Subject: Electric gripper for our rental robot cells

Hello,

We build small robot cells for machine tending and packing and rent them to workshops, many of which have no compressed air. We need an electric parallel two-finger gripper, 1,500 a year. Customers bump it into fixtures and return it worn, so our own workshop must be able to take out play and change worn parts with hex keys.

Each jaw travels 11 mm, 22 mm in all, at 35 mm/s. Grip force is to be set from 20 to 100 N. We want to keep our fingers from 25 mm bore air grippers: two M5 screws, 12 mm apart, on jaw faces that stand 42 mm apart when open. Fingertips reach up to 50 mm below the housing. There we need 100 N gripping from outside, or 60 N gripping inside a bore. Parts weigh up to 2 kg, on pads with a friction of 0.3, and must not fall when power is cut. A jaw must survive a 150 N push along its length.

The robot's tool port gives 24 V within 10%, 0.5 A at most. There is no cabinet space, so the controller goes inside, with one cable for supply, Modbus RTU on RS-485 and digital signals. It reports position reached, part gripped and part lost.

Keep it within 85 x 40 mm in plan, 155 mm high and 800 g, without cable. Our robot plate has M4 screws at three corners of a 43 x 24 mm rectangle, the fourth corner being open for the cable, and a 4 mm dowel midway between the two on one long side, 2.5 mm inside their line. Some cells hold the gripper from the front or back instead, on two M5 screws 36 mm apart. It works indoors at 0 to 40 °C, IP40.

We can pay 650 euros each. We assume you have the usual suppliers: castings, circuit boards, sheet metal, grinding, moulding, machining, gears, extrusions and heat treatment.

Regards

---

**What the email comes down to**

Three cases size the gripper. The first is 100 N at a fingertip 50 mm below the housing, which tips the jaw in its guide. The second is 2 kg with the power off: 2 x 9.81 / (2 x 0.3) = 33 N per jaw. The third is the supply, 24 V x 0.5 A = 12 W for everything.

**One pinion under an upright motor**

Both jaws must move equally and oppositely. A motor lying in line with the jaws is the first idea. The gearmotor with its brake is 30 + 32 + 12 = 74 mm long; the shaft adds 12 and the encoder with its plug about 9. That makes 95 mm against the 85 allowed. Upright, the stack fits a gripper 138 mm high.

An upright motor could turn a left-and-right screw through bevel gears. A self-locking screw would hold without power, but it needs the extra right-angle stage. A pinion between two opposed racks drives both jaws with one gear. It can be driven backward, so it needs a brake.

**A guide for 6.4 N m in a short slider**

The racks lie 63.6 mm above the lowest fingertip, so 100 N gives 6.4 N m on each jaw. In a plain slide, even the 31 mm slider that 85 mm would allow has 6,360 / 31 = 205 N at each end. At a friction of 0.15 that costs about 60 N of the 100. Force could then not be set by motor current.

So the jaws roll. Balls of 3 mm on flat vee flanks would see nearly 7 GPa at 300 N, against a usual static limit near 4. Crossed rollers of 3 mm bear on a line of 2.3 mm. Each row has four, at 5 mm pitch, and the two rows are mirrored so that the end rollers, 15 mm apart, take an outside grip: 6,360 / (15 x 1.41) = 300 N each. An inside grip falls on the middle pair, 5 mm apart: 60 x 63.6 / (5 x 1.41) = 540 N, or 2.4 GPa. A fifth roller would help, but the sliders already come within 0.4 mm of each other when closed. Growing outward by 5 mm a side gives 85.6 mm, over the limit.

**Hard strips in a soft rail**

The races must be hard and ground. Cutting them into the rail would mean grinding inside a slot 13.2 mm wide, in a hardened block of 75 x 34 x 11 mm. The price rules that out. Two strips of 100Cr6, 64 mm long, are ground in the open and screwed into a milled rail of soft 420 stainless. The front strip rests on the pocket's wall. The rear one has 0.2 mm of room and is pushed forward by four M3 set screws until the play is gone. Their threads stand in a 2.8 mm wall and are turned again at each overhaul, which is why the rail is steel and not aluminium.

The jaws are milled from 420, with grooves hardened and ground right through. A sprung sheet clip over each slider closes the groove ends and pushes back a cage that has crept. The bought cages are 19.9 mm long and travel half as far as the jaw: 19.9 + 5.5 = 25.4 of the groove's 25.6 mm.

**Torque from rotor to jaw**

At a pitch radius of 4 mm, 100 N at both jaws needs 2 x 100 x 4 = 0.80 N m. A 10 W brushless motor of 23 mN m with a 53:1 planetary gearhead, about 70% efficient, gives 0.85 N m. The 6% left over has to cover the racks' friction. At 35 mm/s the pinion turns at 84 rpm and the rotor at 4,430.

The pinion is hobbed from 16MnCr5 with 16 teeth of module 0.5. The gearhead's bearing holds it above and a 6 x 12 x 4 mm ball bearing in the rail holds it below. If one jaw alone meets the part, its rack takes all 213 N. The lower bearing then sees an estimated 160 N, against a static rating near 290 N.

**Keeping jaw tilt out of the teeth**

A rack fixed to the jaw would carry the jaw's tilt into the mesh. Each rack instead swivels on a hardened 4 mm pin that rises from the slider through a window in the rail. At 107 N and 9.1 mm above the slider, the pin is bent to 107 x 9.1 / 6.28 = 155 MPa, and to twice that when one jaw pushes alone. The window's ends stop the pin 0.1 mm past each end of travel.

A bronze shoe backs each rack opposite the pinion. It takes the teeth's thrust, 107 x tan 20° = 39 N. Because the pin lies 4.15 mm off the tooth line, an inside grip adds up to 107 x 4.15 / 13.5 = 33 N.

**Holding on when the 24 V goes**

A spring-applied brake of 30 mN m sits on the motor's rear shaft, where the gearhead multiplies it. Holding 100 N at each jaw takes 0.80 / 53 = 15.1 mN m, half of that. The brake stays released during a grip and the motor keeps pressing. A lost part therefore lets the jaws run on, and the encoder reports it. When the supply falls, capacitors hold the motor until the brake has set.

**Half an ampere, one cable**

At 24 V the motor takes 417 mA, the brake 63 and the logic 17: 497 mA of 500. Full force at full speed needs 7 W at the jaws and 10 W at the motor shaft, and with winding losses that is over the budget. The controller therefore slows the jaws as force builds.

The control board, 24 x 52 mm, stands beside the motor on an aluminium angle, which leads the motor bridge's heat into the wall. The cable carries a crimped steel bush. Its flatted flange lies between body and cap and takes pull and twist. The cores loop in the right-hand pocket, cross over the encoder and end in a keyed plug. No wire moves with the jaws.

**Housing**

Body and cap are milled from 6061 aluminium and anodised. They weigh roughly 240 g; in steel they would weigh about 700 g and break the mass limit. A die-casting tool is hard to repay at 1,500 a year, since the seats on all sides need milling anyway. The side pockets stop 23 mm above the rail, which leaves solid metal for the M5 mounting threads.

**Building and servicing**

The gearmotor drops in from above onto a pilot and a dowel, then the board on its carrier. With the brake released from a bench supply, the racks are meshed from below. Each rack's heel against the end of the gear room sets its timing. Strips, cages and jaws are stacked, the rail is lowered over them, and the preload is set. Then the rail goes on with four M3 screws, and last the cap.

For overhaul the same four screws free the complete guide. The strip screws lie on top of the rail, so it must come off before play can be taken out.

**Check**

- Stroke 2 x 11 mm, faces 42 mm apart when open, two M5 finger screws 12 mm apart: met.
- 35 mm/s: not shown until the motor's maker confirms 4,430 rpm at 21.6 V; not together with full force.
- 20 to 100 N: 100 N is reached on paper with little in hand; that and the accuracy at 20 N are to be tested. If it falls short, the motor needs more torque.
- Fingertips at 50 mm: not yet shown at the rollers: 1.8 GPa outside and 2.4 GPa inside, but 2.5 and 3.4 when one jaw alone meets the part. Fully hard races stand about 4; the jaws' softer 420 needs its own limit worked out, or a harder steel. Inside grips are the soft direction, with an estimated tilt of up to 0.4°. The racks' eyes take up about half of that freely; the effect of the rest on the mesh is to be tested.
- 150 N along a jaw: hangs on the same limit; with the jaws closed and the push midway between them, the worst roller sees 150 x 18.75 / (5 x 1.41) = about 400 N, or 2.0 GPa.
- Bumps into fixtures: open. The brake holds a single jaw up to 2 x 199 = 398 N. Struck inward at the fingertip, that puts 398 x 63.6 / (5 x 1.41) = 3,600 N, or 6 GPa, on a roller and dents the grooves. The fingers need a joint that yields sooner.
- 2 kg held without power: the brake has twice the torque for 100 N. An estimated 85 N stays on a rigid part, against 33 N at rest; to be tested. What the robot's stop adds has to be worked out.
- Freeing a finger caught when the power goes: missed. The brake yields only at 0.03 x 53 / 0.008 = 199 N per jaw. Before any gripper ships, the brake must get a spring-return release, worked from outside without tools and guarded against knocks because it also lets the part drop. Its lever and the lever's way out have to be worked out with the gearmotor's maker: the board fills the left pocket, the cable's loop the right one, and a cell's plate may cover the front or the back. The brake may become longer and dearer; 155 - 138 = 17 mm of height is free. The force that then opens the jaws has to be tested. The model has neither this release nor the clip that holds it off for service.
- 24 V, 0.5 A: 3 mA to spare on paper, to be tested; at low voltage the controller cuts the motor's share.
- Signals and part-lost report: provided for, to be tested.
- Size: met, 75.6 x 34 x 138 mm with the jaws open, of 85 x 40 x 155.
- Mass: met by estimate, under 700 g of 800.
- Robot plate and side mounting: met, with three M4 at 43 x 24 mm, the dowel 2.5 mm inside their line, and M5 36 mm apart front and back.
- IP40: the sliders cover the rail's windows with a gap of 0.3 mm; to be tested. There are no seals against dust or coolant.
- 0 to 40 °C: the body may reach about 55 °C in a long grip; to be tested. At 0 °C stiff grease eats into the 6% of torque in hand; its drag has to be worked out.
- Hex-key service: met for strips and jaws; missed for racks and shoes, which also need a bench supply for the brake. Rack, feeler and key take both hands, so a bright clip that holds the new release off must replace the bench supply here, and come off before the gripper carries parts again; its shape has to be worked out with the release. The shoes are set with a 0.05 mm feeler, which comes with the spare racks. The bonded pinion is changed with the gearmotor, its pressed bearing with the rail.
- 650 euros: not costed; quotes are needed before release. Separate race strips, stock roller cages, a bought gearmotor and no casting tool serve it.

design.py (build123d, millimetres) builds the pieces and their assembly, and ends with product, the parts list, where each made piece names the folder of its shop programs. Its other words: bodies: what moves as one, the first standing still; joins: how the copies of a body hold; joints: a tree, each at 0 in the pose drawn; flexible: thin and springy; stops: copies that meet at the end of a range; loops: pins that close a linkage; couples: gears, screws, belts and cables; cables: drawn only; order: each copy with the way it comes from, and how far; show: about six seconds of the product at work; stands: false if it is held, hung or bolted down; mounted: what a wall, door or bench holds; set: formed after fitting; planet: wheels on a carrier; part_of: the larger machine; carries: the load of its use; yearly: how many are made in a year; spec: the ratings, loads, sizes and flows of such a product; drives: what moves each axis; tools: tool points with their payload; unit: two parts of one bought reducer or screw. Part 1 of 2:

FILE: design.py
"""Electric parallel gripper: 22 mm stroke, 20 to 100 N, 24 V, controller inside.

A brushless gearmotor turns one pinion between two opposed racks. Each rack draws a jaw by a pin;
the jaws run on preloaded crossed rollers between two hard strips in the guide rail.
A spring-applied brake on the motor's shaft keeps the grip without power.
"""

from math import acos, atan2, cos, degrees, pi, radians, sin, sqrt, tan

from build123d import *


# Threads: pitch, tap drill, clearance hole, counterbore
PITCH = {2: 0.4, 3: 0.5, 4: 0.7, 5: 0.8}
TAP_DRILL = {2: 1.6, 3: 2.5, 4: 3.3, 5: 4.2}
CLEAR = {2: 2.4, 2.5: 2.7, 3: 3.4, 4: 4.5}
COUNTERBORE = {2: 4.3, 3: 6}
HEAD = {2: (3.8, 1.5), 2.5: (4.5, 2), 3: (5.5, 2.5), 4: (7, 3)}  # ISO 4762: head, key
DRILL_POINT = 140
RUN_OUT = 3  # pitches of plain hole under a blind thread
LEAD_IN = 0.3
PRESS, REAMER_TIP = 0.01, 0.5  # an m6 dowel's fast hole is reamed this much small, and drilled this much past the dowel
SLOT_PLAY, SLOT_FIT = 0.5, 0.02  # the second dowel of a pair stands in a slot that points at the first: its play along and across

# Main sizes
LENGTH, THICK = 75, 34  # of rail and foot
WIDTH = 52  # of the upper body
HEIGHT = 138
TRAVEL = 11  # of each jaw
OPEN_GAP = 42
OVERTRAVEL = 0.1  # to the hard stops

# Jaw: origin in the middle of the post's tip, the slider's long end toward -x
POST_X, JAW_Y, POST_H = 10, 12, 24.5
SLIDER_H, SLIDER_OUT = 8.5, 6.8  # over the cage stop
SLIDER_IN = 9.8
FINGER_THREAD, FINGER_HOLES = 5, (6, 18)  # fingers of a 25 mm bore parallel gripper: two M5, 12 apart
JAW_X = (OPEN_GAP + POST_X) / 2
SLIDER_L, SLIDER_X = SLIDER_IN + POST_X + SLIDER_OUT, (SLIDER_OUT - SLIDER_IN) / 2
DRIVE_PIN, DRIVE_PIN_L, DRIVE_PIN_DEEP, DRIVE_PIN_PLAY = 4, 18, 7, 0.02  # in the middle of the slider
PIN_X = JAW_X + SLIDER_X

# Cage stop: a spring clip over the slider; its legs close both ends of the grooves, which are ground right through
STOP_T, STOP_R, STOP_HOLE, STOP_TOE = 0.5, 0.5, 4.3, 1  # each leg toes in by a degree, and presses
STOP_LEG = SLIDER_H - STOP_T
JAW_TOP, JAW_L, JAW_EDGE = POST_H + STOP_LEG, SLIDER_L - 2 * STOP_T, 0.4

# Guide rail: origin in the middle of its underside
RAIL_Z, RAIL_H = 28, 11
SLOT_W, SLOT_H = 14.5, 6
ROOF_Z = 5.3  # between its mouths the slot's roof lies 0.3 over the sliders
RAIL_SCREW_X, SCREW_Y, RAIL_DOWEL_X, RAIL_DOWEL_Y = 23, 13, 18, 12
RAIL_SCREW, RAIL_SCREW_L, RAIL_THREAD = 3, 12, 7.5
RAIL_DOWEL, RAIL_DOWEL_L, RAIL_DOWEL_DEEP = 3, 10, 4.5  # they enter the rail 1 mm before pins and pinion meet their holes
RAIL_SCREWS = [(i * RAIL_SCREW_X, j * SCREW_Y) for i in (-1, 1) for j in (-1, 1)]
RAIL_DOWELS = [(-RAIL_DOWEL_X, -RAIL_DOWEL_Y), (RAIL_DOWEL_X, RAIL_DOWEL_Y)]

# A window for each drive pin; its ends are the stops, and the slider covers it over the whole stroke
WINDOW_L, WINDOW_W = DRIVE_PIN + TRAVEL + 2 * OVERTRAVEL, DRIVE_PIN + 0.4
WINDOWS = [(i * (PIN_X - TRAVEL / 2), 0) for i in (-1, 1)]

# Crossed roller guide; a cage goes half as far as its jaw
ROLLER_D, ROLLER_L, ROLLER_PITCH, ROLLERS = 3, 2.8, 5, 4  # stock cage strip of size 3
CAGE_L, CAGE_H, CAGE_T, CAGE_BAR, POCKET_PLAY, POCKET_MOUTH = 19.9, 5.2, 0.4, 2.6, 0.06, 2.6
CAGE_X = PIN_X - TRAVEL / 4  # jaws open
RACE_GAP, RACE_Z = 0.6, 30.3
RACE_Y = (JAW_Y + RACE_GAP) / 2
VEE = ROLLER_D / 2 * sqrt(2)  # from the rollers' line to the root of a groove: no play
RELIEF_W, RELIEF_DEEP = 0.4, 0.2  # for the wheel, at the root
HANDS = (-1, 1)  # front and rear row are mirrored, so that the end rollers of both bear the moment of an outside grip

# Race strip: origin under the middle of its face. The front one lies against its pocket's wall; the rear one is the gib
STRIP_L, STRIP_W, STRIP_NOTCH_R = 64, 7.4, 3.1
STRIP_Y = RACE_Y + RACE_GAP / 2
STRIP_SCREW, STRIP_SCREW_L, STRIP_SCREW_SINK, STRIP_SCREW_Y = 3, 6, 3.5, 11.3
STRIP_SCREWS_X = (-29, -11, 11, 29)  # at the ends of each roller row; a preload screw stands behind each
STRIP_SCREWS = [(x, j * STRIP_SCREW_Y) for j in (-1, 1) for x in STRIP_SCREWS_X]
GRUB, GRUB_L = 3, 3
POCKET_L, POCKET_R, GIB_ROOM = STRIP_L + 0.2, 2.1, 0.2  # the pocket's ends stay just clear of the cages at each full opening
POCKET_W = 2 * (STRIP_Y + STRIP_W) + GIB_ROOM
STRIP_CORNER = POCKET_R + 0.1  # clear of the pocket's round corners, so that the whole back lies on the wall

# Pinion: origin in the end of its journal, which runs in a bearing in the rail
MODULE, TEETH, SHIFT, PRESSURE_ANGLE, BACKLASH = 0.5, 16, 0.3, 20, 0.02
PITCH_R, TOOTH_PITCH = MODULE * TEETH / 2, pi * MODULE
PINION_TIP_R = PITCH_R + (1 + SHIFT) * MODULE
PINION_FACE, TOOTH_LEAD_IN = 6, 0.6
MM_PER_DEGREE = radians(PITCH_R)
BEARING_BORE, BEARING_D, BEARING_W = 6, 12, 4  # MR126ZZ
BEARING_SEAT, JOURNAL = BEARING_D - 0.005, BEARING_BORE - 0.01  # M6 and g6: only the outer ring is tight
BEARING_DEEP, BEARING_RELIEF_D, BEARING_RELIEF = BEARING_W + 0.2, 10, 0.3
BEARING_Z = RAIL_Z + RAIL_H - BEARING_DEEP
PINION_Z, PINION_L = RAIL_Z + RAIL_H - BEARING_W, BEARING_W + PINION_FACE

# Rack: origin under its eye. It swivels on the drive pin and slides on its shoe, so the jaw's place doesn't touch the mesh
RACK_Z, RACK_FACE = RAIL_Z + RAIL_H + 0.1, 5
RACK_TIP_X, RACK_BACK_Y = -31.5, -7.8
EYE_L, EYE_W, EYE_R, RACK_ROOT_R = 9, 6.6, 3, 1.6
RACK_LINE_Y = -PITCH_R - SHIFT * MODULE
RACK_GAPS = [k * TOOTH_PITCH - PIN_X for k in range(-3, 10)]

# Rack shoe: origin under its middle. It backs the rack opposite the pinion, and is set for backlash within the play of its screws
SHOE_L, SHOE_W, SHOE_H, SHOE_R, SHOE_ROOM = 12, 6, 5, 1, 0.5
SHOE_Y = RACK_BACK_Y - SHOE_W / 2
SHOE_SCREW, SHOE_SCREW_L, SHOE_SINK, SHOE_HOLES = 2, 6, 2.5, (-3, 3)
SHOE_SCREWS = [(x, j * SHOE_Y) for j in (1, -1) for x in SHOE_HOLES]

# Body: origin in the middle of its underside
BODY_Z = RAIL_Z + RAIL_H
BODY_H = 81  # to the cap's seam
FOOT_H, BLEND_R, EDGE_R, SEAM_EDGE = 17, 6, 3, 0.2
MOUNT_THREAD, MOUNT_DOWEL, MOUNT_DOWEL_DEEP = 5, 4, 4  # adapter faces: M5 screws, 4 mm H9 dowels
FACE_SCREW_X, FACE_SCREW_Z, FACE_THREAD = 18, 17, 8
FACE_DOWEL_X, DOWEL_Z, DOWEL_SLOT = 17, 9, 5
END_SCREW_Y, END_THREAD = 11, 7
GEAR_ROOM_W, GEAR_ROOM_R, GEAR_ROOM_H = 16.6, 2.1, 5.2
GEAR_ROOM_L = 2 * (PIN_X + 0.3) + EYE_L  # racks laid against its ends are in time
MOTOR_ROOM_D, WALL_TOP = 27, 10
SIDE_ROOM_X, SIDE_ROOM_L, SIDE_ROOM_W, SIDE_ROOM_Z = 18.8, 25.8, 10.4, 23
PASSAGE_W, PASSAGE_R = 18, 2
CABLE_WAY_D, CABLE_WAY_DEEP = 7.4, 25

# Top cap: origin in the middle of its underside
CAP_Z = BODY_Z + BODY_H
CAP_H, CAP_EDGE = HEIGHT - CAP_Z, 0.5
CAP_SCREW, CAP_SCREW_L, CAP_SCREW_X, CAP_THREAD = 4, 20, 12, 8.5
CAP_SCREWS = [(i * CAP_SCREW_X, j * SCREW_Y) for i in (-1, 1) for j in (-1, 1)]
PIN, PIN_L, PIN_DEEP = 2.5, 8, 4.5  # the small dowels of cap and gearhead
CAP_PINS = [(i * (WIDTH / 2 - EDGE_R), EDGE_R - THICK / 2) for i in (-1, 1)]  # both at the front: the cap fits one way only
SCALLOP_R, SCALLOP_DEEP = 4, 5
TOP_THREAD, TOP_DEEP, TOP_X, TOP_Y = 4, 8, 21.5, 12
TOP_HOLES = [(-TOP_X, -TOP_Y), (TOP_X, -TOP_Y), (-TOP_X, TOP_Y)]
TOP_DOWEL = (0, -9.5)
CABLE_D, CABLE_X, CABLE_Y, CABLE_TOP = 6.4, 21.5, 10.5, 169
NOTCH_R, NOTCH_EDGE_R, NOTCH_Z, SEAT_Z = 5, 1, 6.5, 5
CAP_ROOM_D, CAP_ROOM_H, CAP_ROOM_R = 26, 12, 3.5
CAP_ROOM_X, CAP_ROOM_Y, LOOM_ROOM_Y = 23.5, 8.5, 3.5
PLUG_ROOM_H = 6  # over the whole of the board's pocket
LOOM_WAY_L, LOOM_WAY_W, LOOM_WAY_H = 42, 12, 16  # a channel in the roof, where the cores cross the encoder

# Cable bush: origin on top of its flange, which lies between body and cap; the flange's flat keeps it from turning
BUSH_D, BUSH_BORE, BUSH_L, BUSH_FLAT, BUSH_SLOT, BUSH_PLAY = 7.5, 6.5, 12.5, 2.5, 4.5, 0.1
FLANGE_D, FLANGE_H, FLANGE_ROOM_D, FLANGE_ROOM_R = 10, 1.5, 10.6, 1.6
FLANGE_ROOM_H = FLANGE_H + BUSH_PLAY  # the cap seats on the body, never on the flange
BARREL_D, BARREL_L, CRIMP_D, CRIMP_BORE, CRIMP_RAMP = 7.2, 9, 6.5, 5.7, 1  # crimped on the jacket
CLIP_Y, CLIP_Z, CLIP_BASE, CLIP_T, CLIP_L, CLIP_MOUTH = -3.5, 113, 8, 1, 4, 2.4  # holds the cores to the right wall

# Gearmotor: origin in the gearhead's face, the shaft toward -z
DRIVE_Z = BODY_Z + WALL_TOP
RATIO = 53
GEARHEAD_D, GEARHEAD_L, PILOT_D, PILOT_H = 22, 30, 10, 2
GEARHEAD_PIN_X, GEARHEAD_PIN_L, GEARHEAD_PIN_H = 8, 6, 1.5  # a dowel clocks it, once the pilot has entered
GEARHEAD_SCREW, GEARHEAD_SCREW_L, GEARHEAD_SINK, GEARHEAD_THREAD = 2, 6, 2.2, 4
BOLT_R = 9  # front and rear M2 holes
GEARHEAD_SCREWS = [(BOLT_R * cos(radians(a)), BOLT_R * sin(radians(a))) for a in range(45, 360, 90)]
SHAFT_D, SHAFT_FLAT, SHAFT_L, FLAT_L, SHAFT_PLAY = 4, 1.5, 12, 8, 0.03  # the pinion stops against the end of the flat
MOTOR_D, MOTOR_L, MOTOR_SHAFT, MOTOR_FLAT = 24, 32, 2, 0.8
MOTOR_WIRE_X, MOTOR_WIRE_Y = -9, -5

# Holding brake, fitted by the gearmotor's maker: origin on the motor's rear face. The shaft ends flush with its back, which carries the encoder
BRAKE_Z, BRAKE_L = DRIVE_Z + GEARHEAD_L + MOTOR_L, 12
BRAKE_PLATE, DISC_D, DISC_T, DISC_LIFT, DISC_ROOM = 1.2, 15, 1.5, 0.05, 0.5
BRAKE_GROOVE_X, BRAKE_GROOVE_W = MOTOR_WIRE_X + 0.7, 3.4  # lets the motor's wires pass
BRAKE_WIRE_Y, BRAKE_WIRE_Z = -2.5, 10
REAR_BOSS_D, REAR_BOSS_H, HUB_ROOM_D, HUB_ROOM_DEEP = 10, 1, 8.8, 3
REAR_Z, REAR_THREAD = BRAKE_Z + BRAKE_L, 4.5

# Encoder
MAGNET_D, MAGNET_H = 6, 2.5
HUB_D, HUB_L, HUB_SEAT, GLUE_PLAY = 8, 4, 1.5, 0.05
HUB_Z = REAR_Z - (HUB_L - HUB_SEAT)
ENCODER_D, ENCODER_W, ENCODER_T = 24, 13, 1
MOUNT_BASE, MOUNT_H, MOUNT_POST_Y = 3.3, 5.3, 6.5
ENCODER_Z = REAR_Z + MOUNT_H
ENCODER_SCREW, ENCODER_SCREW_L = 2, 10
ENCODER_SCREWS = [(0, -BOLT_R), (0, BOLT_R)]
ENCODER_SOCKET_X = -1

# Control board and its carrier, in the left pocket
CARRIER_T, CARRIER_W, CARRIER_H, CARRIER_FOOT, CARRIER_R, CARRIER_CORNER = 1.5, 15, 48, 11.5, 1.5, 1.5
CARRIER_X, CARRIER_Z = -SIDE_ROOM_X - SIDE_ROOM_W / 2, BODY_Z + SIDE_ROOM_Z
CARRIER_SCREW, CARRIER_SCREW_L, CARRIER_SINK, CARRIER_NUT_X = 3, 18, 3.3, 7.5
CLINCH_HOLE, STANDOFF_L, STANDOFFS = 4.2, 4, [(0, 7.5), (1.2, 43)]  # across and up the carrier; the upper screw stands beside a capacitor
BOARD_W, BOARD_L, BOARD_T, BOARD_R, BOARD_LIFT = 24, 52, 1.6, 1, 4
BOARD_SCREW, BOARD_SCREW_L = 2.5, 5
BOARD_HOLES = [(x, z - BOARD_LIFT - BOARD_L / 2) for x, z in STANDOFFS]
BRIDGE_AT = (0, 2)  # the motor bridge on the board, over the thermal pad
PAD_W, PAD_L, PAD_T = 7, 7, 3  # squeezed by a sixth between carrier and board
FILM_T, FILM_FROM, FILM_TO, FILM_HOLE, FILM_GAP = 0.25, 3.2, 49, 5, 0.5
FILM_WINDOW_AT = (BRIDGE_AT[0], BOARD_LIFT + BOARD_L / 2 + BRIDGE_AT[1])
OPTO_AT, OPTO_NOTCH_DEEP, OPTO_NOTCH_L = (-6.2, -5.4), 3.2, 6  # the inner optocoupler, the tallest part behind the board: carrier and film are notched for it
OPTO_NOTCH_AT = (-CARRIER_W / 2, BOARD_LIFT + BOARD_L / 2 + OPTO_AT[1])
SOCKET_DEEP, SOCKET_H, PLUG_GRIP = 4.25, 2.9, 2  # JST SH, side entry
CABLE_WAYS, MOTOR_WAYS, ENCODER_WAYS, BRAKE_WAYS = 10, 3, 5, 2
CABLE_SOCKET_X, MOTOR_SOCKET_X, ENCODER_LEAD_X, BRAKE_SOCKET_X = 3.7, -6.7, -2.5, 4.9  # across the board
SOCKET_Y = BOARD_L / 2 - 0.6
LOOM_D, LEAD_D, WIRE_D = 3.2, 1.8, 0.8

UP = (Align.CENTER, Align.CENTER, Align.MIN)
DOWN = (Align.CENTER, Align.CENTER, Align.MAX)


def drilled_depth(thread, deep):
    return deep + RUN_OUT * PITCH[thread]


def point_height(d):
    return d / 2 / tan(radians(DRILL_POINT / 2))


def turned(*corners):
    """A body of revolution about z through these (radius, z) corners."""
    with BuildPart() as part:
        with BuildSketch(Plane.XZ):
            with BuildLine():
                Polyline(*corners, close=True)
            make_face()
        revolve(axis=Axis.Z)
    return part.part


def tapped(thread, deep):
    """What a blind tapped hole takes away, from z = 0 down."""
    r, core, floor = thread / 2, TAP_DRILL[thread] / 2, -drilled_depth(thread, deep)
    return turned((0, 0), (r, 0), (r, -deep), (core, -deep), (core, floor), (0, floor - point_height(2 * core)))


def reamed(d, deep, lead_in=LEAD_IN):
    """What a flat-bottomed dowel hole with its lead-in takes away, from z = 0 down."""
    return turned((0, 0), (d / 2 + lead_in, 0), (d / 2, -lead_in), (d / 2, -deep), (0, -deep))


def underside(z=0):
    """A plane that looks down, with the piece's own x and y."""
    return lambda spots: Locations(*[Location((x, y, z), (180, 0, 0)) for x, y in spots])


def flatted(d, flat):
    with BuildSketch() as section:
        Circle(d / 2)
        with Locations((flat, 0)):
            Rectangle(d, d, align=(Align.MIN, Align.CENTER), mode=Mode.SUBTRACT)
    return section.sketch


def dowel_slot(d, first, second):
    """The slot for the second dowel of a pair, from above."""
    with BuildSketch() as slot:
        with Locations(second):
            SlotOverall(d + SLOT_PLAY, d + SLOT_FIT, rotation=degrees(atan2(second[1] - first[1], second[0] - first[0])))
    return slot.sketch


def body_outline():
    """The body from the front: x across, y up from the rail."""
    with BuildSketch() as outline:
        Rectangle(WIDTH, BODY_H, align=(Align.CENTER, Align.MIN))
        Rectangle(LENGTH, FOOT_H, align=(Align.CENTER, Align.MIN))
        shoulders = outline.vertices().filter_by(lambda v: abs(v.Y - FOOT_H) < 1e-4)
        fillet(shoulders.sort_by(Axis.X)[1:3], BLEND_R)
        fillet(outline.vertices().filter_by(lambda v: abs(v.Y - FOOT_H) < 1e-4 and abs(v.X) > LENGTH / 2 - 1e-4), EDGE_R)
    return outline.sketch


def body_room():
    """The motor's bore with a pocket at each side, which leaves a boss for each cap screw."""
    with BuildSketch() as room:
        Circle(MOTOR_ROOM_D / 2)
        Rectangle(2 * SIDE_ROOM_X, PASSAGE_W)
        with GridLocations(2 * SIDE_ROOM_X, 0, 2, 1):
            SlotOverall(SIDE_ROOM_L, SIDE_ROOM_W, rotation=90)
        fillet(room.vertices().filter_by(lambda v: abs(abs(v.Y) - PASSAGE_W / 2) < 1e-4), PASSAGE_R)
    return room.sketch


def gear_room():
    """A channel for both racks, with a bay for each shoe."""
    with BuildSketch() as room:
        Rectangle(GEAR_ROOM_L, GEAR_ROOM_W)
        Rectangle(SHOE_L + 2 * SHOE_ROOM, SHOE_W + 2 * (SHOE_ROOM - SHOE_Y))
        fillet(room.vertices(), GEAR_ROOM_R)
    return room.sketch


def flange_room():
    with BuildSketch() as room:
        add(flatted(FLANGE_ROOM_D, (BUSH_D + BUSH_PLAY) / 2))
        fillet(room.vertices().group_by(Axis.X)[-1], FLANGE_ROOM_R)
    return room.sketch


def make_body():
    outline, room, gears, flange = body_outline(), body_room(), gear_room(), flange_room()
    face_hole, end_hole = tapped(MOUNT_THREAD, FACE_THREAD), tapped(MOUNT_THREAD, END_THREAD)
    mount_dowel, rail_dowel, cap_pin = reamed(MOUNT_DOWEL, MOUNT_DOWEL_DEEP), reamed(RAIL_DOWEL - PRESS, RAIL_DOWEL_DEEP + REAMER_TIP), reamed(PIN - PRESS, PIN_DEEP + REAMER_TIP)
    rail_hole, cap_hole = tapped(RAIL_SCREW, RAIL_THREAD), tapped(CAP_SCREW, CAP_THREAD)
    with BuildPart() as body:
        with BuildSketch(Plane.XZ):
            add(outline)
        extrude(amount=THICK / 2, both=True)
        rims = body.edges().filter_by(lambda e: abs((e @ 0.5).Y) > THICK / 2 - 1e-4 and 1e-4 < (e @ 0.5).Z < BODY_H - 1e-4)
        fillet(rims, EDGE_R)
        chamfer(body.faces().sort_by(Axis.Z)[0].edges(), SEAM_EDGE)

        # Rooms for the motor, the control board and the cable's loop; the gears lie under the inner wall
        with BuildSketch(Plane.XY.offset(SIDE_ROOM_Z)):
            add(room)
        extrude(amount=BODY_H, mode=Mode.SUBTRACT)
        with Locations((0, 0, WALL_TOP)):
            Cylinder(MOTOR_ROOM_D / 2, SIDE_ROOM_Z - WALL_TOP, align=UP, mode=Mode.SUBTRACT)
        with BuildSketch():
            add(gears)
        extrude(amount=GEAR_ROOM_H, mode=Mode.SUBTRACT)
        with underside(GEAR_ROOM_H)(SHOE_SCREWS):
            Hole(SHOE_SCREW / 2, WALL_TOP - GEAR_ROOM_H)

        # The gearhead's seat; the pinion passes through the pilot's bore
        with Locations((0, 0, WALL_TOP)):
            CounterSinkHole(PILOT_D / 2, PILOT_D / 2 + LEAD_IN, WALL_TOP, 90)
        with underside(GEAR_ROOM_H)([(GEARHEAD_PIN_X, 0)]):
            CounterSinkHole((PIN - PRESS) / 2, (PIN - PRESS) / 2 + LEAD_IN, WALL_TOP - GEAR_ROOM_H, 90)
        with underside(GEAR_ROOM_H)(GEARHEAD_SCREWS):
            CounterBoreHole(CLEAR[GEARHEAD_SCREW] / 2, COUNTERBORE[GEARHEAD_SCREW] / 2, GEARHEAD_SINK, WALL_TOP - GEAR_ROOM_H)
        with underside(GEAR_ROOM_H)([(CARRIER_X + CARRIER_NUT_X, 0)]):
            CounterBoreHole(CLEAR[CARRIER_SCREW] / 2, COUNTERBORE[CARRIER_SCREW] / 2, CARRIER_SINK, SIDE_ROOM_Z - GEAR_ROOM_H)

        # Seats of the rail and of the cap
        with underside()(RAIL_SCREWS):
            add(rail_hole, mode=Mode.SUBTRACT)
        with underside()(RAIL_DOWELS):
            add(rail_dowel, mode=Mode.SUBTRACT)
        with Locations((0, 0, BODY_H)):
            with Locations(*CAP_SCREWS):
                add(cap_hole, mode=Mode.SUBTRACT)
            with Locations(*CAP_PINS):
                add(cap_pin, mode=Mode.SUBTRACT)
            with Locations((CABLE_X, CABLE_Y)):
                Cylinder(CABLE_WAY_D / 2, CABLE_WAY_DEEP, align=DOWN, mode=Mode.SUBTRACT)
        with BuildSketch(Plane.XY.offset(BODY_H)):
            with Locations((CABLE_X, CABLE_Y)):
                add(flange)
        extrude(amount=-FLANGE_ROOM_H, mode=Mode.SUBTRACT)

        # Mounting holes in the front and the right end; the back and the left end repeat them
        for turn in (0, 180):
            face, end = Plane.XZ.rotated((0, 0, turn)).offset(THICK / 2), Plane.YZ.rotated((0, 0, turn)).offset(LENGTH / 2)
            with Locations(face):
                with Locations((-FACE_SCREW_X, FACE_SCREW_Z), (FACE_SCREW_X, FACE_SCREW_Z)):
                    add(face_hole, mode=Mode.SUBTRACT)
                with Locations((FACE_DOWEL_X, DOWEL_Z)):
                    add(mount_dowel, mode=Mode.SUBTRACT)
            with BuildSketch(face):
                with Locations((-FACE_DOWEL_X, DOWEL_Z)):
                    SlotOverall(DOWEL_SLOT, MOUNT_DOWEL)
            extrude(amount=-MOUNT_DOWEL_DEEP, mode=Mode.SUBTRACT)
            chamfer(body.edges(Select.LAST).filter_by(lambda e: abs((e @ 0.5).Y) > THICK / 2 - 1e-4), LEAD_IN)
            with Locations(end):
                with Locations((-END_SCREW_Y, DOWEL_Z), (END_SCREW_Y, DOWEL_Z)):
                    add(end_hole, mode=Mode.SUBTRACT)
                with Locations((0, DOWEL_Z)):
                    add(mount_dowel, mode=Mode.SUBTRACT)
    return body.part


def cap_outline(notch, scallops):
    """The cap from above: plain, with the cable notch, and with the four screw pockets as well."""
    with BuildSketch() as outline:
        RectangleRounded(WIDTH, THICK, EDGE_R)
        if notch:
            with Locations((CABLE_X - NOTCH_R, CABLE_Y - NOTCH_R)):
                RectangleRounded(THICK, THICK, NOTCH_R, align=Align.MIN, mode=Mode.SUBTRACT)
            fillet(outline.vertices().sort_by_distance((WIDTH / 2, CABLE_Y - NOTCH_R, 0))[0], NOTCH_EDGE_R)
        if scallops:
            for x, y in CAP_SCREWS:
                out = y / abs(y)
                with Locations((x, y)):
                    Circle(SCALLOP_R, mode=Mode.SUBTRACT)
                with Locations((x, y + out * SCALLOP_R)):
                    Rectangle(4 * SCALLOP_R, 2 * SCALLOP_R, mode=Mode.SUBTRACT)
                for way in (-1, 1):
                    if min(x, y, way) > 0:  # this pocket opens into the notch
                        with Locations((x, y - SCALLOP_R)):
                            Rectangle(2 * SCALLOP_R, 2 * SCALLOP_R, align=Align.MIN, mode=Mode.SUBTRACT)
                    else:
                        with Locations((x + way * 2 * SCALLOP_R, y)):
                            Circle(SCALLOP_R)
            Rectangle(WIDTH, THICK, mode=Mode.INTERSECT)
            fillet(outline.vertices().sort_by_distance((CABLE_X - NOTCH_R, SCREW_Y - SCALLOP_R, 0))[0], NOTCH_EDGE_R)
    return outline.sketch


def cap_room():
    """Room for the encoder and the leads, clear of the notch."""
    with BuildSketch() as room:
        Circle(CAP_ROOM_D / 2)
        with Locations((-CAP_ROOM_X, -CAP_ROOM_Y)):
            RectangleRounded(CAP_ROOM_X, 2 * CAP_ROOM_Y, CAP_ROOM_R, align=Align.MIN)
        with Locations((0, -CAP_ROOM_Y)):
            RectangleRounded(CAP_ROOM_X, CAP_ROOM_Y + LOOM_ROOM_Y, CAP_ROOM_R, align=Align.MIN)
    return room.sketch


def plug_room():
    with BuildSketch() as room:
        with Locations((-SIDE_ROOM_X, 0)):
            SlotOverall(SIDE_ROOM_L, SIDE_ROOM_W, rotation=90)
    return room.sketch


def make_top_cap():
    levels = [(cap_outline(False, False), SEAT_Z), (cap_outline(True, False), CAP_H - SCALLOP_DEEP), (cap_outline(True, True), CAP_H)]
    room, plugs, top_hole = cap_room(), plug_room(), tapped(TOP_THREAD, TOP_DEEP)
    dowel, pin, slot = reamed(MOUNT_DOWEL, MOUNT_DOWEL_DEEP), reamed(PIN, PIN_DEEP), dowel_slot(PIN, *CAP_PINS)
    with BuildPart() as cap:
        for outline, top in levels:
            with BuildSketch():
                add(outline)
            extrude(amount=top)
        chamfer(cap.edges().group_by(Axis.Z)[-1], CAP_EDGE)

        # The ear behind the cable, which slopes down to the bush's seat
        with BuildSketch(Plane.XY.offset(SEAT_Z)):
            RectangleRounded(WIDTH, THICK, EDGE_R)
            with Locations((CABLE_X, CABLE_Y - NOTCH_R / 2)):
                Circle(NOTCH_R / 2, mode=Mode.SUBTRACT)
            with Locations((CABLE_X, CABLE_Y)):
                Rectangle(WIDTH, THICK, align=(Align.MIN, Align.MAX), mode=Mode.SUBTRACT)
        extrude(amount=NOTCH_Z - SEAT_Z)
        with BuildSketch(Plane.YZ.offset(CABLE_X)):
            with BuildLine():
                Polyline((CABLE_Y, SEAT_Z), (CABLE_Y + NOTCH_Z - SEAT_Z, NOTCH_Z), (CABLE_Y, NOTCH_Z), close=True)
            make_face()
        extrude(amount=WIDTH, mode=Mode.SUBTRACT)
        with underside()([(CABLE_X, CABLE_Y)]):
            CounterSinkHole((BUSH_D + BUSH_PLAY) / 2, (BUSH_D + BUSH_PLAY) / 2 + LEAD_IN, CAP_H, 90)

        with Locations((0, 0, CAP_H)):
            with Locations(*CAP_SCREWS):
                Hole(CLEAR[CAP_SCREW] / 2, CAP_H)
            with Locations(*TOP_HOLES):
                add(top_hole, mode=Mode.SUBTRACT)
            with Locations(TOP_DOWEL):
                add(dowel, mode=Mode.SUBTRACT)
        with BuildSketch():
            add(room)
        extrude(amount=CAP_ROOM_H, mode=Mode.SUBTRACT)
        with BuildSketch():
            add(plugs)
        extrude(amount=PLUG_ROOM_H, mode=Mode.SUBTRACT)
        with BuildSketch():
            SlotOverall(LOOM_WAY_L, LOOM_WAY_W)
        extrude(amount=LOOM_WAY_H, mode=Mode.SUBTRACT)
        with underside()(CAP_PINS[:1]):
            add(pin, mode=Mode.SUBTRACT)
        with BuildSketch():
            add(slot)
        extrude(amount=PIN_DEEP, mode=Mode.SUBTRACT)
        chamfer(cap.edges(Select.LAST).group_by(Axis.Z)[0], LEAD_IN)
    return cap.part


def make_guide_rail():
    seat, slot = reamed(BEARING_SEAT, BEARING_DEEP), dowel_slot(RAIL_DOWEL, *RAIL_DOWELS)
    with BuildPart() as rail:
        Box(LENGTH, THICK, RAIL_H, align=UP)
        Box(LENGTH, SLOT_W, ROOF_Z, align=UP, mode=Mode.SUBTRACT)
        with BuildSketch():
            with GridLocations(POCKET_L + SLOT_W, 0, 2, 1):
                RectangleRounded(SLOT_W, SLOT_W, POCKET_R)
        extrude(amount=SLOT_H, mode=Mode.SUBTRACT)

        # The pocket of the race strips, their screws from above, and the gib's preload screws from behind
        with BuildSketch():
            with Locations((0, GIB_ROOM / 2)):
                RectangleRounded(POCKET_L, POCKET_W, POCKET_R)
        extrude(amount=ROOF_Z, mode=Mode.SUBTRACT)
        with Locations((0, 0, RAIL_H)), Locations(*STRIP_SCREWS):
            CounterBoreHole(CLEAR[STRIP_SCREW] / 2, COUNTERBORE[STRIP_SCREW] / 2, STRIP_SCREW_SINK, RAIL_H - ROOF_Z)
        with Locations(Plane.XZ.offset(-THICK / 2)), Locations(*[(x, RACE_Z - RAIL_Z) for x in STRIP_SCREWS_X]):
            Cylinder(GRUB / 2, THICK / 2 - STRIP_Y, align=UP, mode=Mode.SUBTRACT)

        # The drive pins' windows, and the blind seat of the pinion's bearing
        with BuildSketch(Plane.XY.offset(ROOF_Z)):
            with Locations(*WINDOWS):
                SlotOverall(WINDOW_L, WINDOW_W)
        extrude(amount=RAIL_H, mode=Mode.SUBTRACT)
        with Locations((0, 0, RAIL_H)):
            add(seat, mode=Mode.SUBTRACT)
            Cylinder(BEARING_RELIEF_D / 2, BEARING_DEEP + BEARING_RELIEF, align=DOWN, mode=Mode.SUBTRACT)

        with underside()(RAIL_SCREWS):
            CounterBoreHole(CLEAR[RAIL_SCREW] / 2, COUNTERBORE[RAIL_SCREW] / 2, ROOF_Z, RAIL_H)
        with Locations((0, 0, RAIL_H)), Locations(RAIL_DOWELS[0]):
            CounterSinkHole(RAIL_DOWEL / 2, RAIL_DOWEL / 2 + LEAD_IN, RAIL_H, 90)
        with BuildSketch(Plane.XY.offset(ROOF_Z)):
            add(slot)
        extrude(amount=RAIL_H, mode=Mode.SUBTRACT)
        chamfer(rail.edges(Select.LAST).group_by(Axis.Z)[-1], LEAD_IN)
    return rail.part


def vee():
    """A race seen along the rollers' line: the root, with its relief, lies toward +x."""
    with BuildSketch() as groove:
        Polygon((0, -VEE), (VEE, 0), (0, VEE), align=None)
        Rectangle(VEE + RELIEF_DEEP, RELIEF_W, align=(Align.MIN, Align.CENTER))
    return groove.sketch


def strip_outline(width=STRIP_W):
    """The race strip from above, notched round the heads of the rail's screws."""
    with BuildSketch() as outline:
        Rectangle(STRIP_L, width, align=(Align.CENTER, Align.MIN))
        chamfer(outline.vertices().group_by(Axis.Y)[-1], STRIP_CORNER)
        with Locations(*[(i * RAIL_SCREW_X, SCREW_Y - STRIP_Y) for i in (-1, 1)]):
            Circle(STRIP_NOTCH_R, mode=Mode.SUBTRACT)
            Rectangle(2 * STRIP_NOTCH_R, STRIP_W, align=(Align.CENTER, Align.MIN), mode=Mode.SUBTRACT)
    return outline.sketch


def make_race_strip():
    outline, groove = strip_outline(), vee()
    with BuildPart() as strip:
        with BuildSketch():
            add(outline)
        extrude(amount=ROOF_Z)
        with BuildSketch(Plane.YZ):
            with Locations((-RACE_GAP / 2, RACE_Z - RAIL_Z)):
                add(groove)
        extrude(amount=STRIP_L / 2, both=True, mode=Mode.SUBTRACT)
        with Locations(*[(x, STRIP_SCREW_Y - STRIP_Y, ROOF_Z) for x in STRIP_SCREWS_X]):
            Hole(STRIP_SCREW / 2, ROOF_Z)
    return strip.part


def make_jaw():
    groove, pin = vee(), reamed(DRIVE_PIN - PRESS, DRIVE_PIN_DEEP + REAMER_TIP)
    with BuildPart() as jaw:
        with BuildSketch(Plane.XZ) as outline:
            Rectangle(POST_X, POST_H, align=(Align.CENTER, Align.MIN))
            with Locations((SLIDER_X, POST_H)):
                Rectangle(JAW_L, JAW_TOP - POST_H, align=(Align.CENTER, Align.MIN))
            chamfer(outline.vertices().group_by(Axis.Y)[-1], JAW_EDGE)
        extrude(amount=JAW_Y / 2, both=True)
        with Locations(Plane.YZ.offset(POST_X / 2)), Locations(*[(0, z) for z in FINGER_HOLES]):
            Hole(FINGER_THREAD / 2, POST_X)

        # A vee groove along each side, and the drive pin's hole
        with BuildSketch(Plane.YZ.offset(SLIDER_X)):
            with Locations(Location((-RACE_Y, RACE_Z)), Location((RACE_Y, RACE_Z), 180)):
                add(groove)
        extrude(amount=JAW_L / 2, both=True, mode=Mode.SUBTRACT)
        with Locations((SLIDER_X, 0, JAW_TOP)):
            add(pin, mode=Mode.SUBTRACT)
    return jaw.part


def make_cage_stop():
    """Origin in the middle of the slider's top. A cage that has crept meets a leg and is pushed back into its place."""
    top, tip = JAW_L / 2, JAW_L / 2 - STOP_LEG * tan(radians(STOP_TOE))
    with BuildPart() as stop:
        with BuildSketch(Plane.XZ):
            with BuildLine():
                FilletPolyline((-tip, -STOP_LEG), (-top, 0), (top, 0), (tip, -STOP_LEG), radius=STOP_R)
                offset(amount=STOP_T, side=Side.LEFT)
            make_face()
        extrude(amount=JAW_Y / 2, both=True)
        with Locations((0, 0, STOP_T)):
            Hole(STOP_HOLE / 2, STOP_T)
    return stop.part


def rack_outline():
    """The rack from above, before its teeth are cut."""
    tip_y = RACK_LINE_Y + MODULE
    with BuildSketch() as outline:
        with BuildLine():
            Polyline((RACK_TIP_X, RACK_BACK_Y), (EYE_L / 2, RACK_BACK_Y), (EYE_L / 2, EYE_W / 2), (-EYE_L / 2, EYE_W / 2), (-EYE_L / 2, tip_y), (RACK_TIP_X, tip_y), close=True)
        make_face()
        fillet(outline.vertices().filter_by(lambda v: v.X > 0 or v.Y > 0), EYE_R)
        fillet(outline.vertices().sort_by_distance((-EYE_L / 2, tip_y, 0))[0], RACK_ROOT_R)
    return outline.sketch


def make_rack():
    outline, eye = rack_outline(), (DRIVE_PIN + DRIVE_PIN_PLAY) / 2
    half, slope = (TOOTH_PITCH / 2 + BACKLASH) / 2, tan(radians(PRESSURE_ANGLE))
    with BuildPart() as rack:
        with BuildSketch():
            add(outline)
        extrude(amount=RACK_FACE)
        chamfer(rack.edges().group_by(Axis.Z)[-1], LEAD_IN)  # leads the teeth into mesh
        with BuildSketch():
            with Locations(*[(x, RACK_LINE_Y - 1.25 * MODULE) for x in RACK_GAPS]):
                floor, top = half - 1.25 * MODULE * slope, half + MODULE * slope
                Polygon((-floor, 0), (floor, 0), (top, 2.25 * MODULE), (-top, 2.25 * MODULE), align=None)
        extrude(amount=RACK_FACE, mode=Mode.SUBTRACT)
        with underside()([(0, 0)]):
            CounterSinkHole(eye, eye + LEAD_IN, RACK_FACE, 90)
    return rack.part


def make_rack_shoe():
    with BuildPart() as shoe:
        with BuildSketch():
            RectangleRounded(SHOE_L, SHOE_W, SHOE_R)
        extrude(amount=SHOE_H)
        with underside()([(x, 0) for x in SHOE_HOLES]):
            CounterBoreHole(CLEAR[SHOE_SCREW] / 2, COUNTERBORE[SHOE_SCREW] / 2, SHOE_SINK, SHOE_H)
    return shoe.part


def pinion_teeth():
    """Involute teeth, the first on +x."""
    base, root = PITCH_R * cos(radians(PRESSURE_ANGLE)), PINION_TIP_R - 2.25 * MODULE
    involute = lambda r: tan(acos(base / r)) - acos(base / r)
    thick = TOOTH_PITCH / 2 + 2 * SHIFT * MODULE * tan(radians(PRESSURE_ANGLE)) - BACKLASH
    half = lambda r: thick / (2 * PITCH_R) + involute(PITCH_R) - involute(max(r, base))
    spot = lambda r, side: (r * cos(half(r)), side * r * sin(half(r)))
    radii = [base + (PINION_TIP_R - base) * k / 5 for k in range(6)]
    with BuildSketch() as tooth:
        with BuildLine():
            for side in (-1, 1):
                Polyline((0, 0), spot(base, side))
                Spline(*[spot(r, side) for r in radii])
            ThreePointArc(spot(PINION_TIP_R, -1), (PINION_TIP_R, 0), spot(PINION_TIP_R, 1))
        make_face()
    with BuildSketch() as wheel:
        Circle(root)
        with PolarLocations(0, TEETH):
            add(tooth.sketch)
    return wheel.sketch


def make_pinion():
    teeth, bore = pinion_teeth(), flatted(SHAFT_D, SHAFT_FLAT)
    lead_in = turned((PINION_TIP_R - TOOTH_LEAD_IN, 0), (PINION_TIP_R + TOOTH_LEAD_IN, 0), (PINION_TIP_R + TOOTH_LEAD_IN, 2 * TOOTH_LEAD_IN))
    with BuildPart() as pinion:
        Cylinder(JOURNAL / 2, BEARING_W, align=UP)
        chamfer(pinion.edges().group_by(Axis.Z)[0], LEAD_IN)
        with BuildSketch(Plane.XY.offset(BEARING_W)):
            add(teeth)
        extrude(amount=PINION_FACE)
        with Locations((0, 0, BEARING_W)):
            add(lead_in, mode=Mode.SUBTRACT)
        with BuildSketch():
            add(bore)
        extrude(amount=PINION_L, mode=Mode.SUBTRACT)
        with Locations((0, 0, PINION_L)):
            CounterSinkHole(SHAFT_FLAT - 0.1, SHAFT_D / 2 + LEAD_IN, PINION_L, 90)
    return pinion.part


def make_magnet_hub():
    with BuildPart() as hub:
        Cylinder(HUB_D / 2, HUB_L, align=UP)
        with Locations((0, 0, HUB_L)):
            CounterBoreHole((MOTOR_SHAFT + GLUE_PLAY) / 2, (MAGNET_D + GLUE_PLAY) / 2, HUB_SEAT, HUB_L)
        chamfer(hub.edges().filter_by(GeomType.CIRCLE).group_by(Axis.Z)[-1].sort_by(SortBy.RADIUS)[-1], LEAD_IN)
        chamfer(hub.edges().filter_by(GeomType.CIRCLE).group_by(Axis.Z)[0].sort_by(SortBy.RADIUS)[0], LEAD_IN)
    return hub.part


def encoder_outline():
    with BuildSketch() as outline:
        Circle(ENCODER_D / 2)
        Rectangle(ENCODER_W, 2 * ENCODER_D, mode=Mode.INTERSECT)
    return outline.sketch


def make_encoder_mount():
    outline = encoder_outline()
    with BuildPart() as mount:
        with BuildSketch():
            add(outline)
        extrude(amount=MOUNT_H)
        with Locations((0, 0, MOUNT_BASE)):
            Box(ENCODER_D, 2 * MOUNT_POST_Y, MOUNT_H, align=UP, mode=Mode.SUBTRACT)
        with underside()([(0, 0)]):
            CounterSinkHole(REAR_BOSS_D / 2, REAR_BOSS_D / 2 + LEAD_IN, MOUNT_H, 90)
        with underside()(ENCODER_SCREWS):
            Hole(CLEAR[ENCODER_SCREW] / 2, MOUNT_H)
    return mount.part


def make_encoder_board():
    outline = encoder_outline()
    with BuildPart() as board:
        with BuildSketch():
            add(outline)
            with Locations(*ENCODER_SCREWS):
                Circle((ENCODER_SCREW + 0.2) / 2, mode=Mode.SUBTRACT)
        extrude(amount=ENCODER_T)
    return board.part


def make_control_board():
    with BuildPart() as board:
        with BuildSketch():
            RectangleRounded(BOARD_W, BOARD_L, BOARD_R)
            with Locations(*BOARD_HOLES):
                Circle(CLEAR[BOARD_SCREW] / 2, mode=Mode.SUBTRACT)
        extrude(amount=BOARD_T)
    return board.part


def opto_notch():
    with BuildSketch() as notch:
        with Locations(OPTO_NOTCH_AT):
            RectangleRounded(2 * OPTO_NOTCH_DEEP, OPTO_NOTCH_L, CARRIER_CORNER)
    return notch.sketch


def make_board_carrier():
    """An angle: the leg lies against the body's wall at x = 0, the foot on the pocket's floor."""
    notch = opto_notch()
    with BuildPart() as carrier:
        with BuildSketch(Plane.XZ) as angle:
            Rectangle(CARRIER_T, CARRIER_H, align=Align.MIN)
            Rectangle(CARRIER_FOOT, CARRIER_T, align=Align.MIN)
            fillet(angle.vertices().sort_by_distance((CARRIER_T, CARRIER_T, 0))[0], CARRIER_R)
            fillet(angle.vertices().sort_by_distance((0, 0, 0))[0], CARRIER_R + CARRIER_T)
        extrude(amount=CARRIER_W / 2, both=True)
        fillet(carrier.edges().filter_by(Axis.X).group_by(Axis.Z)[-1] + carrier.edges().filter_by(Axis.Z).group_by(Axis.X)[-1], CARRIER_CORNER)
        with BuildSketch(Plane.YZ):
            add(notch)
        extrude(amount=CARRIER_T, mode=Mode.SUBTRACT)
        with Locations(Plane.YZ.offset(CARRIER_T)), Locations(*STANDOFFS):
            Hole(CLINCH_HOLE / 2, CARRIER_T)
        with Locations((CARRIER_NUT_X, 0, CARRIER_T)):
            Hole(CLINCH_HOLE / 2, CARRIER_T)
    return carrier.part


def make_insulator():
    """x across the carrier, y up from its foot."""
    notch = opto_notch()
    with BuildPart() as film:
        with BuildSketch():
            with Locations((0, FILM_FROM)):
                RectangleRounded(CARRIER_W, FILM_TO - FILM_FROM, CARRIER_CORNER, align=(Align.CENTER, Align.MIN))
            add(notch, mode=Mode.SUBTRACT)
            with Locations(*STANDOFFS):
                Circle(FILM_HOLE / 2, mode=Mode.SUBTRACT)
            with Locations(FILM_WINDOW_AT):
                RectangleRounded(PAD_W + 2 * FILM_GAP, PAD_L + 2 * FILM_GAP, 2 * FILM_GAP, mode=Mode.SUBTRACT)
        extrude(amount=FILM_T)
    return film.part


def make_cable_bush(crimped=True):
    """A ferrule: its barrel is crimped on the jacket, its flange takes pull and twist, and its sleeve, open at one side, lines the notch."""
    bore, barrel, top, end = BUSH_BORE / 2, BARREL_D / 2, -FLANGE_H - CRIMP_RAMP, -FLANGE_H - BARREL_L
    waist = lambda r, to: [(r, top), (to, top - CRIMP_RAMP), (to, end + CRIMP_RAMP)] * crimped + [(r, end)]
    blank = turned((bore, BUSH_L), (BUSH_D / 2, BUSH_L), (BUSH_D / 2, 0), (FLANGE_D / 2, 0), (FLANGE_D / 2, -FLANGE_H), (barrel, -FLANGE_H),
                   *waist(barrel, CRIMP_D / 2), *waist(bore, CRIMP_BORE / 2)[::-1])
    beside = (Align.MIN, Align.CENTER, Align.MIN)
    with BuildPart() as bush:
        add(blank)
        with Locations((BUSH_D / 2, 0, -FLANGE_H)):
            Box(FLANGE_D, FLANGE_D, FLANGE_H, align=beside, mode=Mode.SUBTRACT)
        with Locations((BUSH_FLAT, 0, SEAT_Z)):
            Box(BUSH_D, BUSH_D, BUSH_L, align=beside, mode=Mode.SUBTRACT)
        with Locations((0, 0, SEAT_Z)):
            Box(BUSH_D, BUSH_SLOT, BUSH_L, align=beside, mode=Mode.SUBTRACT)  # blunts both lips
    return bush.part


# Bought parts


def make_cap_screw(d, length):
    head, key = HEAD[d]
    with BuildPart() as screw:
        Cylinder(head / 2, d, align=UP)
        chamfer(screw.edges().group_by(Axis.Z)[-1], d / 10)
        Cylinder(d / 2, length, align=DOWN)
        chamfer(screw.edges().group_by(Axis.Z)[0], 0.12 * d)
        with BuildSketch(Plane.XY.offset(d)):
            RegularPolygon(key / 2, 6, major_radius=False)
        extrude(amount=-0.55 * d, mode=Mode.SUBTRACT)
    return screw.part


def make_set_screw():
    with BuildPart() as screw:
        Cylinder(GRUB / 2, GRUB_L, align=DOWN)
        chamfer(screw.edges().group_by(Axis.Z)[0], 0.12 * GRUB)
        with BuildSketch():
            RegularPolygon(GRUB / 4, 6, major_radius=False)
        extrude(amount=-0.4 * GRUB, mode=Mode.SUBTRACT)
    return screw.part


def make_pin(d, length, edge):
    """A dowel, or a disc magnet."""
    with BuildPart() as pin:
        Cylinder(d / 2, length, align=UP)
        chamfer(pin.edges().filter_by(GeomType.CIRCLE), edge)
    return pin.part

def make_standoff():
    return turned((BOARD_SCREW / 2, 0), (CLINCH_HOLE / 2, 0), (CLINCH_HOLE / 2, STANDOFF_L), (BOARD_SCREW / 2, STANDOFF_L))


def make_clinch_nut():
    r = CARRIER_SCREW / 2
    return turned((r, -0.9), (CLINCH_HOLE / 2, -0.9), (CLINCH_HOLE / 2, 0), (3.15, 0), (3.15, 1.5), (r, 1.5))


def make_bearing_inner():
    r = BEARING_BORE / 2
    return turned((r + 0.15, 0), (3.85, 0), (3.85, BEARING_W), (r + 0.15, BEARING_W), (r, BEARING_W - 0.15), (r, 0.15))


def make_bearing_outer():
    """With its shields and balls."""
    r, w = BEARING_D / 2, BEARING_W
    return turned((3.9, 0.2), (5.3, 0.2), (5.3, 0), (r - 0.15, 0), (r, 0.15), (r, w - 0.15), (r - 0.15, w), (5.3, w), (5.3, w - 0.2), (3.9, w - 0.2))


def roller_seats(hand):
    return [Location(((k - (ROLLERS - 1) / 2) * ROLLER_PITCH, 0, 0), (-45 * hand * (-1) ** k, 0, 0)) for k in range(ROLLERS)]


def make_roller_cage(hand):
    """A length of cage strip. Each roller is snapped in past the lips of its pocket, and the strip lies over both its ends."""
    with BuildPart() as cage:
        with BuildSketch(Plane.YZ):
            Rectangle(CAGE_T, CAGE_H)
            Rectangle(CAGE_BAR, CAGE_BAR, rotation=45)
        extrude(amount=CAGE_L / 2, both=True)
        with Locations(*roller_seats(hand)):
            Cylinder((ROLLER_D + POCKET_PLAY) / 2, ROLLER_L + POCKET_PLAY, mode=Mode.SUBTRACT)
            Box(POCKET_MOUTH, CAGE_H, ROLLER_L + POCKET_PLAY, mode=Mode.SUBTRACT)
    return cage.part


def make_roller():
    with BuildPart() as roller:
        Cylinder(ROLLER_D / 2, ROLLER_L)
        chamfer(roller.edges().filter_by(GeomType.CIRCLE), 0.1)
    return roller.part


def make_gearhead_case():
    """Ring gear, front flange with the pilot, and the motor's adapter."""
    r, pilot, shaft = GEARHEAD_D / 2, PILOT_D / 2 - 0.01, SHAFT_D / 2 + 0.02
    shell = turned((shaft, -PILOT_H), (pilot - LEAD_IN, -PILOT_H), (pilot, LEAD_IN - PILOT_H), (pilot, 0), (r - LEAD_IN, 0), (r, LEAD_IN), (r, GEARHEAD_L),
                   (3, GEARHEAD_L), (3, GEARHEAD_L - 2), (r - 1.5, GEARHEAD_L - 2), (r - 1.5, 7), (shaft, 7))
    with BuildPart() as case:
        add(shell)
        with underside()(GEARHEAD_SCREWS):
            Hole(GEARHEAD_SCREW / 2, GEARHEAD_THREAD)
        with underside()([(GEARHEAD_PIN_X, 0)]):
            CounterSinkHole((PIN + 0.1) / 2, PIN / 2 + LEAD_IN, PILOT_H, 90)
    return case.part


def make_gearhead_output():
    """The output shaft with its flat, and the three planet stages as one."""
    section = flatted(SHAFT_D - SHAFT_PLAY, SHAFT_FLAT - SHAFT_PLAY / 2)
    with BuildPart() as output:
        with BuildSketch(Plane.XY.offset(-SHAFT_L)):
            add(section)
        extrude(amount=SHAFT_L)
        with Locations((0, 0, FLAT_L - SHAFT_L)):
            Cylinder((SHAFT_D - SHAFT_PLAY) / 2, SHAFT_L, align=UP)
        with Locations((0, 0, 7.05)):
            Cylinder(2.5, 15, align=UP)
            for stage in range(3):
                with Locations((0, 0, 6.9 * stage)):
                    Cylinder(8.5, 2.6, align=UP)
                    with PolarLocations(6, 3, start_angle=60 * stage):
                        Cylinder(3.3, 7, align=UP)
    return output.part


def make_motor_stator():
    """Case, windings and both end shields; origin in its front face."""
    r, shaft = MOTOR_D / 2, MOTOR_SHAFT / 2 + 0.02
    return turned((shaft, 0), (r - 0.5, 0), (r, 0.5), (r, MOTOR_L), (shaft, MOTOR_L), (shaft, MOTOR_L - 5), (5.3, MOTOR_L - 5), (5.3, 4), (shaft, 4))


def make_motor_rotor():
    """Magnet, sun gear and shaft, with a flat for the brake's disc; origin in the motor's front face."""
    r = MOTOR_SHAFT / 2
    blank = turned((0, -6), (2.5, -6), (2.5, -2), (r, -2), (r, 4.05), (5, 4.05), (5, MOTOR_L - 5.05), (r, MOTOR_L - 5.05), (r, MOTOR_L + BRAKE_L), (0, MOTOR_L + BRAKE_L))
    with BuildPart() as rotor:
        add(blank)
        with Locations((MOTOR_FLAT, 0, MOTOR_L)):
            Box(MOTOR_SHAFT, MOTOR_SHAFT, BRAKE_L, align=(Align.MIN, Align.CENTER, Align.MIN), mode=Mode.SUBTRACT)
    return rotor.part


def make_brake_body():
    """Counter plate, armature, springs and coil as one."""
    r, shaft, rim = MOTOR_D / 2, MOTOR_SHAFT / 2 + DISC_ROOM, DISC_D / 2 + DISC_ROOM
    boss, hub, floor, armature = REAR_BOSS_D / 2 - 0.015, HUB_ROOM_D / 2, BRAKE_L - HUB_ROOM_DEEP, BRAKE_PLATE + DISC_T + 2 * DISC_LIFT
    shell = turned((shaft, 0), (r, 0), (r, BRAKE_L), (boss, BRAKE_L), (boss, BRAKE_L + REAR_BOSS_H), (hub, BRAKE_L + REAR_BOSS_H), (hub, floor), (shaft, floor),
                   (shaft, armature), (rim, armature), (rim, BRAKE_PLATE), (shaft, BRAKE_PLATE))
    with BuildPart() as brake:
        add(shell)
        with Locations((BRAKE_GROOVE_X, MOTOR_WIRE_Y)):
            Box(r, BRAKE_GROOVE_W, BRAKE_L, align=(Align.MAX, Align.CENTER, Align.MIN), mode=Mode.SUBTRACT)
        with Locations((0, 0, BRAKE_L)), Locations(*ENCODER_SCREWS):
            Hole(ENCODER_SCREW / 2, REAR_THREAD)
    return brake.part


def make_brake_disc():
    """Lined on both faces; it floats along the flat of the motor's shaft."""
    bore = flatted(MOTOR_SHAFT + SHAFT_PLAY, MOTOR_FLAT + SHAFT_PLAY / 2)
    with BuildPart() as disc:
        with BuildSketch():
            Circle(DISC_D / 2)
            add(bore, mode=Mode.SUBTRACT)
        extrude(amount=DISC_T)
    return disc.part


def make_thermal_pad():
    with BuildPart() as pad:
        Box(PAD_W, PAD_L, PAD_T, align=UP)
    return pad.part


def make_cable_clip():
    """Its adhesive base lies on x = 0; the cores run along z."""
    with BuildPart() as clip:
        with BuildSketch():
            with Locations((-CLIP_T - LOOM_D / 2, 0)):
                Circle(LOOM_D / 2 + CLIP_T)
                Circle(LOOM_D / 2, mode=Mode.SUBTRACT)
                Rectangle(LOOM_D, CLIP_MOUTH, align=(Align.MAX, Align.CENTER), mode=Mode.SUBTRACT)
        extrude(amount=CLIP_L / 2, both=True)
        Box(CLIP_T - 0.2, CLIP_BASE, CLIP_BASE, align=(Align.MAX, Align.CENTER, Align.CENTER))
    return clip.part


def plug_nose(ways, tight=0):
    """The part of a plug that enters its socket, with a key rib at each side that locks by friction."""
    with BuildSketch() as nose:
        with Locations((0, SOCKET_H / 2)):
            Rectangle(ways + 0.4, 1.9)
        with Locations((0, SOCKET_H / 2 + 0.45)):
            Rectangle(ways + 1.2 + tight, 0.6)
    return nose.sketch


def make_socket(ways):
    """On z = 0, its mouth at y = 0 and facing +y."""
    nose = plug_nose(ways)
    with BuildPart() as socket:
        Box(ways + 2, SOCKET_DEEP, SOCKET_H, align=(Align.CENTER, Align.MAX, Align.MIN))
        with BuildSketch(Plane.XZ):
            add(nose)
        extrude(amount=3, mode=Mode.SUBTRACT)
    return socket.part


def make_plug(ways):
    nose = plug_nose(ways, 0.04)
    with BuildPart() as plug:
        with Locations((0, 0, SOCKET_H / 2)):
            Box(ways + 3, PLUG_GRIP, SOCKET_H - 0.1, align=(Align.CENTER, Align.MIN, Align.CENTER))
        with BuildSketch(Plane.XZ):
            add(nose)
        extrude(amount=3)
    return plug.part


# Places
HALF_TURN, FLIP = Rot(0, 0, 180), Rot(180, 0, 0)
SIDES = [Location(), HALF_TURN]  # right, left
ROWS_AT = [(side * Pos(CAGE_X, hand * RACE_Y, RACE_Z), hand) for side in SIDES for hand in HANDS]
ROLLERS_AT = [row * seat for row, hand in ROWS_AT for seat in roller_seats(hand)]
SHOE_Z = BODY_Z + GEAR_ROOM_H - SHOE_H
CLIP_AT = Pos(SIDE_ROOM_X + SIDE_ROOM_W / 2, CLIP_Y, CLIP_Z)
CARRIER_AT = Pos(CARRIER_X, 0, CARRIER_Z)
LEG = CARRIER_AT * Plane.YZ.location  # x across the carrier, y up, z away from the wall
BOARD_AT = LEG * Pos(0, BOARD_LIFT + BOARD_L / 2, STANDOFF_L)
CABLE_SOCKET_AT = BOARD_AT * Pos(CABLE_SOCKET_X, SOCKET_Y, BOARD_T)
MOTOR_SOCKET_AT = BOARD_AT * Pos(MOTOR_SOCKET_X, SOCKET_Y, BOARD_T)
LEAD_SOCKET_AT = BOARD_AT * Pos(ENCODER_LEAD_X, SOCKET_Y, 0) * Rot(0, 180, 0)
BRAKE_SOCKET_AT = BOARD_AT * Pos(BRAKE_SOCKET_X, SOCKET_Y, 0) * Rot(0, 180, 0)
ENCODER_SOCKET_AT = Pos(ENCODER_SOCKET_X, 0, ENCODER_Z + ENCODER_T) * Rot(0, 0, 90)

if __name__ == "__main__":
    jaw, stop, strip, rack, shoe = make_jaw(), make_cage_stop(), make_race_strip(), make_rack(), make_rack_shoe()
    left_cage, right_cage, roller = make_roller_cage(-1), make_roller_cage(1), make_roller()
    cap_screw, board_screw = make_cap_screw(CAP_SCREW, CAP_SCREW_L), make_cap_screw(BOARD_SCREW, BOARD_SCREW_L)
    rail_screw, strip_screw = make_cap_screw(RAIL_SCREW, RAIL_SCREW_L), make_cap_screw(STRIP_SCREW, STRIP_SCREW_L)
    shoe_screw, preload_screw = make_cap_screw(SHOE_SCREW, SHOE_SCREW_L), make_set_screw()
    gearhead_screw, encoder_screw = make_cap_screw(GEARHEAD_SCREW, GEARHEAD_SCREW_L), make_cap_screw(ENCODER_SCREW, ENCODER_SCREW_L)
    pin, rail_dowel, drive_pin = make_pin(PIN, PIN_L, PIN / 10), make_pin(RAIL_DOWEL, RAIL_DOWEL_L, RAIL_DOWEL / 10), make_pin(DRIVE_PIN, DRIVE_PIN_L, DRIVE_PIN / 10)
    standoff = make_standoff()
    encoder_socket, encoder_plug = make_socket(ENCODER_WAYS), make_plug(ENCODER_WAYS)
    assembly = Compound(children=[
        Pos(0, 0, BODY_Z) * make_body(),  # Body-1
        Pos(0, 0, CAP_Z) * make_top_cap(),  # Top cap-1
        *[Pos(x, y, HEIGHT - SCALLOP_DEEP) * cap_screw for x, y in CAP_SCREWS],  # Cap screw
        *[Pos(x, y, CAP_Z - PIN_DEEP) * pin for x, y in CAP_PINS],  # Cap dowel
        Pos(CABLE_X, CABLE_Y, CAP_Z) * make_cable_bush(),  # Cable bush-1
        CLIP_AT * make_cable_clip(),  # Cable clip-1
        Pos(0, 0, RAIL_Z) * make_guide_rail(),  # Guide rail-1
        *[Pos(x, y, RAIL_Z + ROOF_Z) * FLIP * rail_screw for x, y in RAIL_SCREWS],  # Rail screw
        *[Pos(x, y, BODY_Z + RAIL_DOWEL_DEEP - RAIL_DOWEL_L) * rail_dowel for x, y in RAIL_DOWELS],  # Rail dowel
        *[side * Pos(0, STRIP_Y, RAIL_Z) * strip for side in SIDES[::-1]],  # Race strip
        *[Pos(x, y, BODY_Z - STRIP_SCREW_SINK) * strip_screw for x, y in STRIP_SCREWS],  # Strip screw
        *[Pos(x, STRIP_Y + STRIP_W + GRUB_L, RACE_Z) * Rot(-90, 0, 0) * preload_screw for x in STRIP_SCREWS_X],  # Preload screw
        *[side * Pos(JAW_X, 0, 0) * jaw for side in SIDES],  # Jaw
        *[side * Pos(PIN_X, 0, JAW_TOP) * stop for side in SIDES],  # Cage stop
        *[side * Pos(PIN_X, 0, JAW_TOP - DRIVE_PIN_DEEP) * drive_pin for side in SIDES],  # Drive pin
        *[row * left_cage for row, hand in ROWS_AT if hand < 0],  # Roller cage
        *[row * right_cage for row, hand in ROWS_AT if hand > 0],  # Mirrored roller cage
        *[place * roller for place in ROLLERS_AT],  # Roller
        *[side * Pos(PIN_X, 0, RACK_Z) * rack for side in SIDES],  # Rack
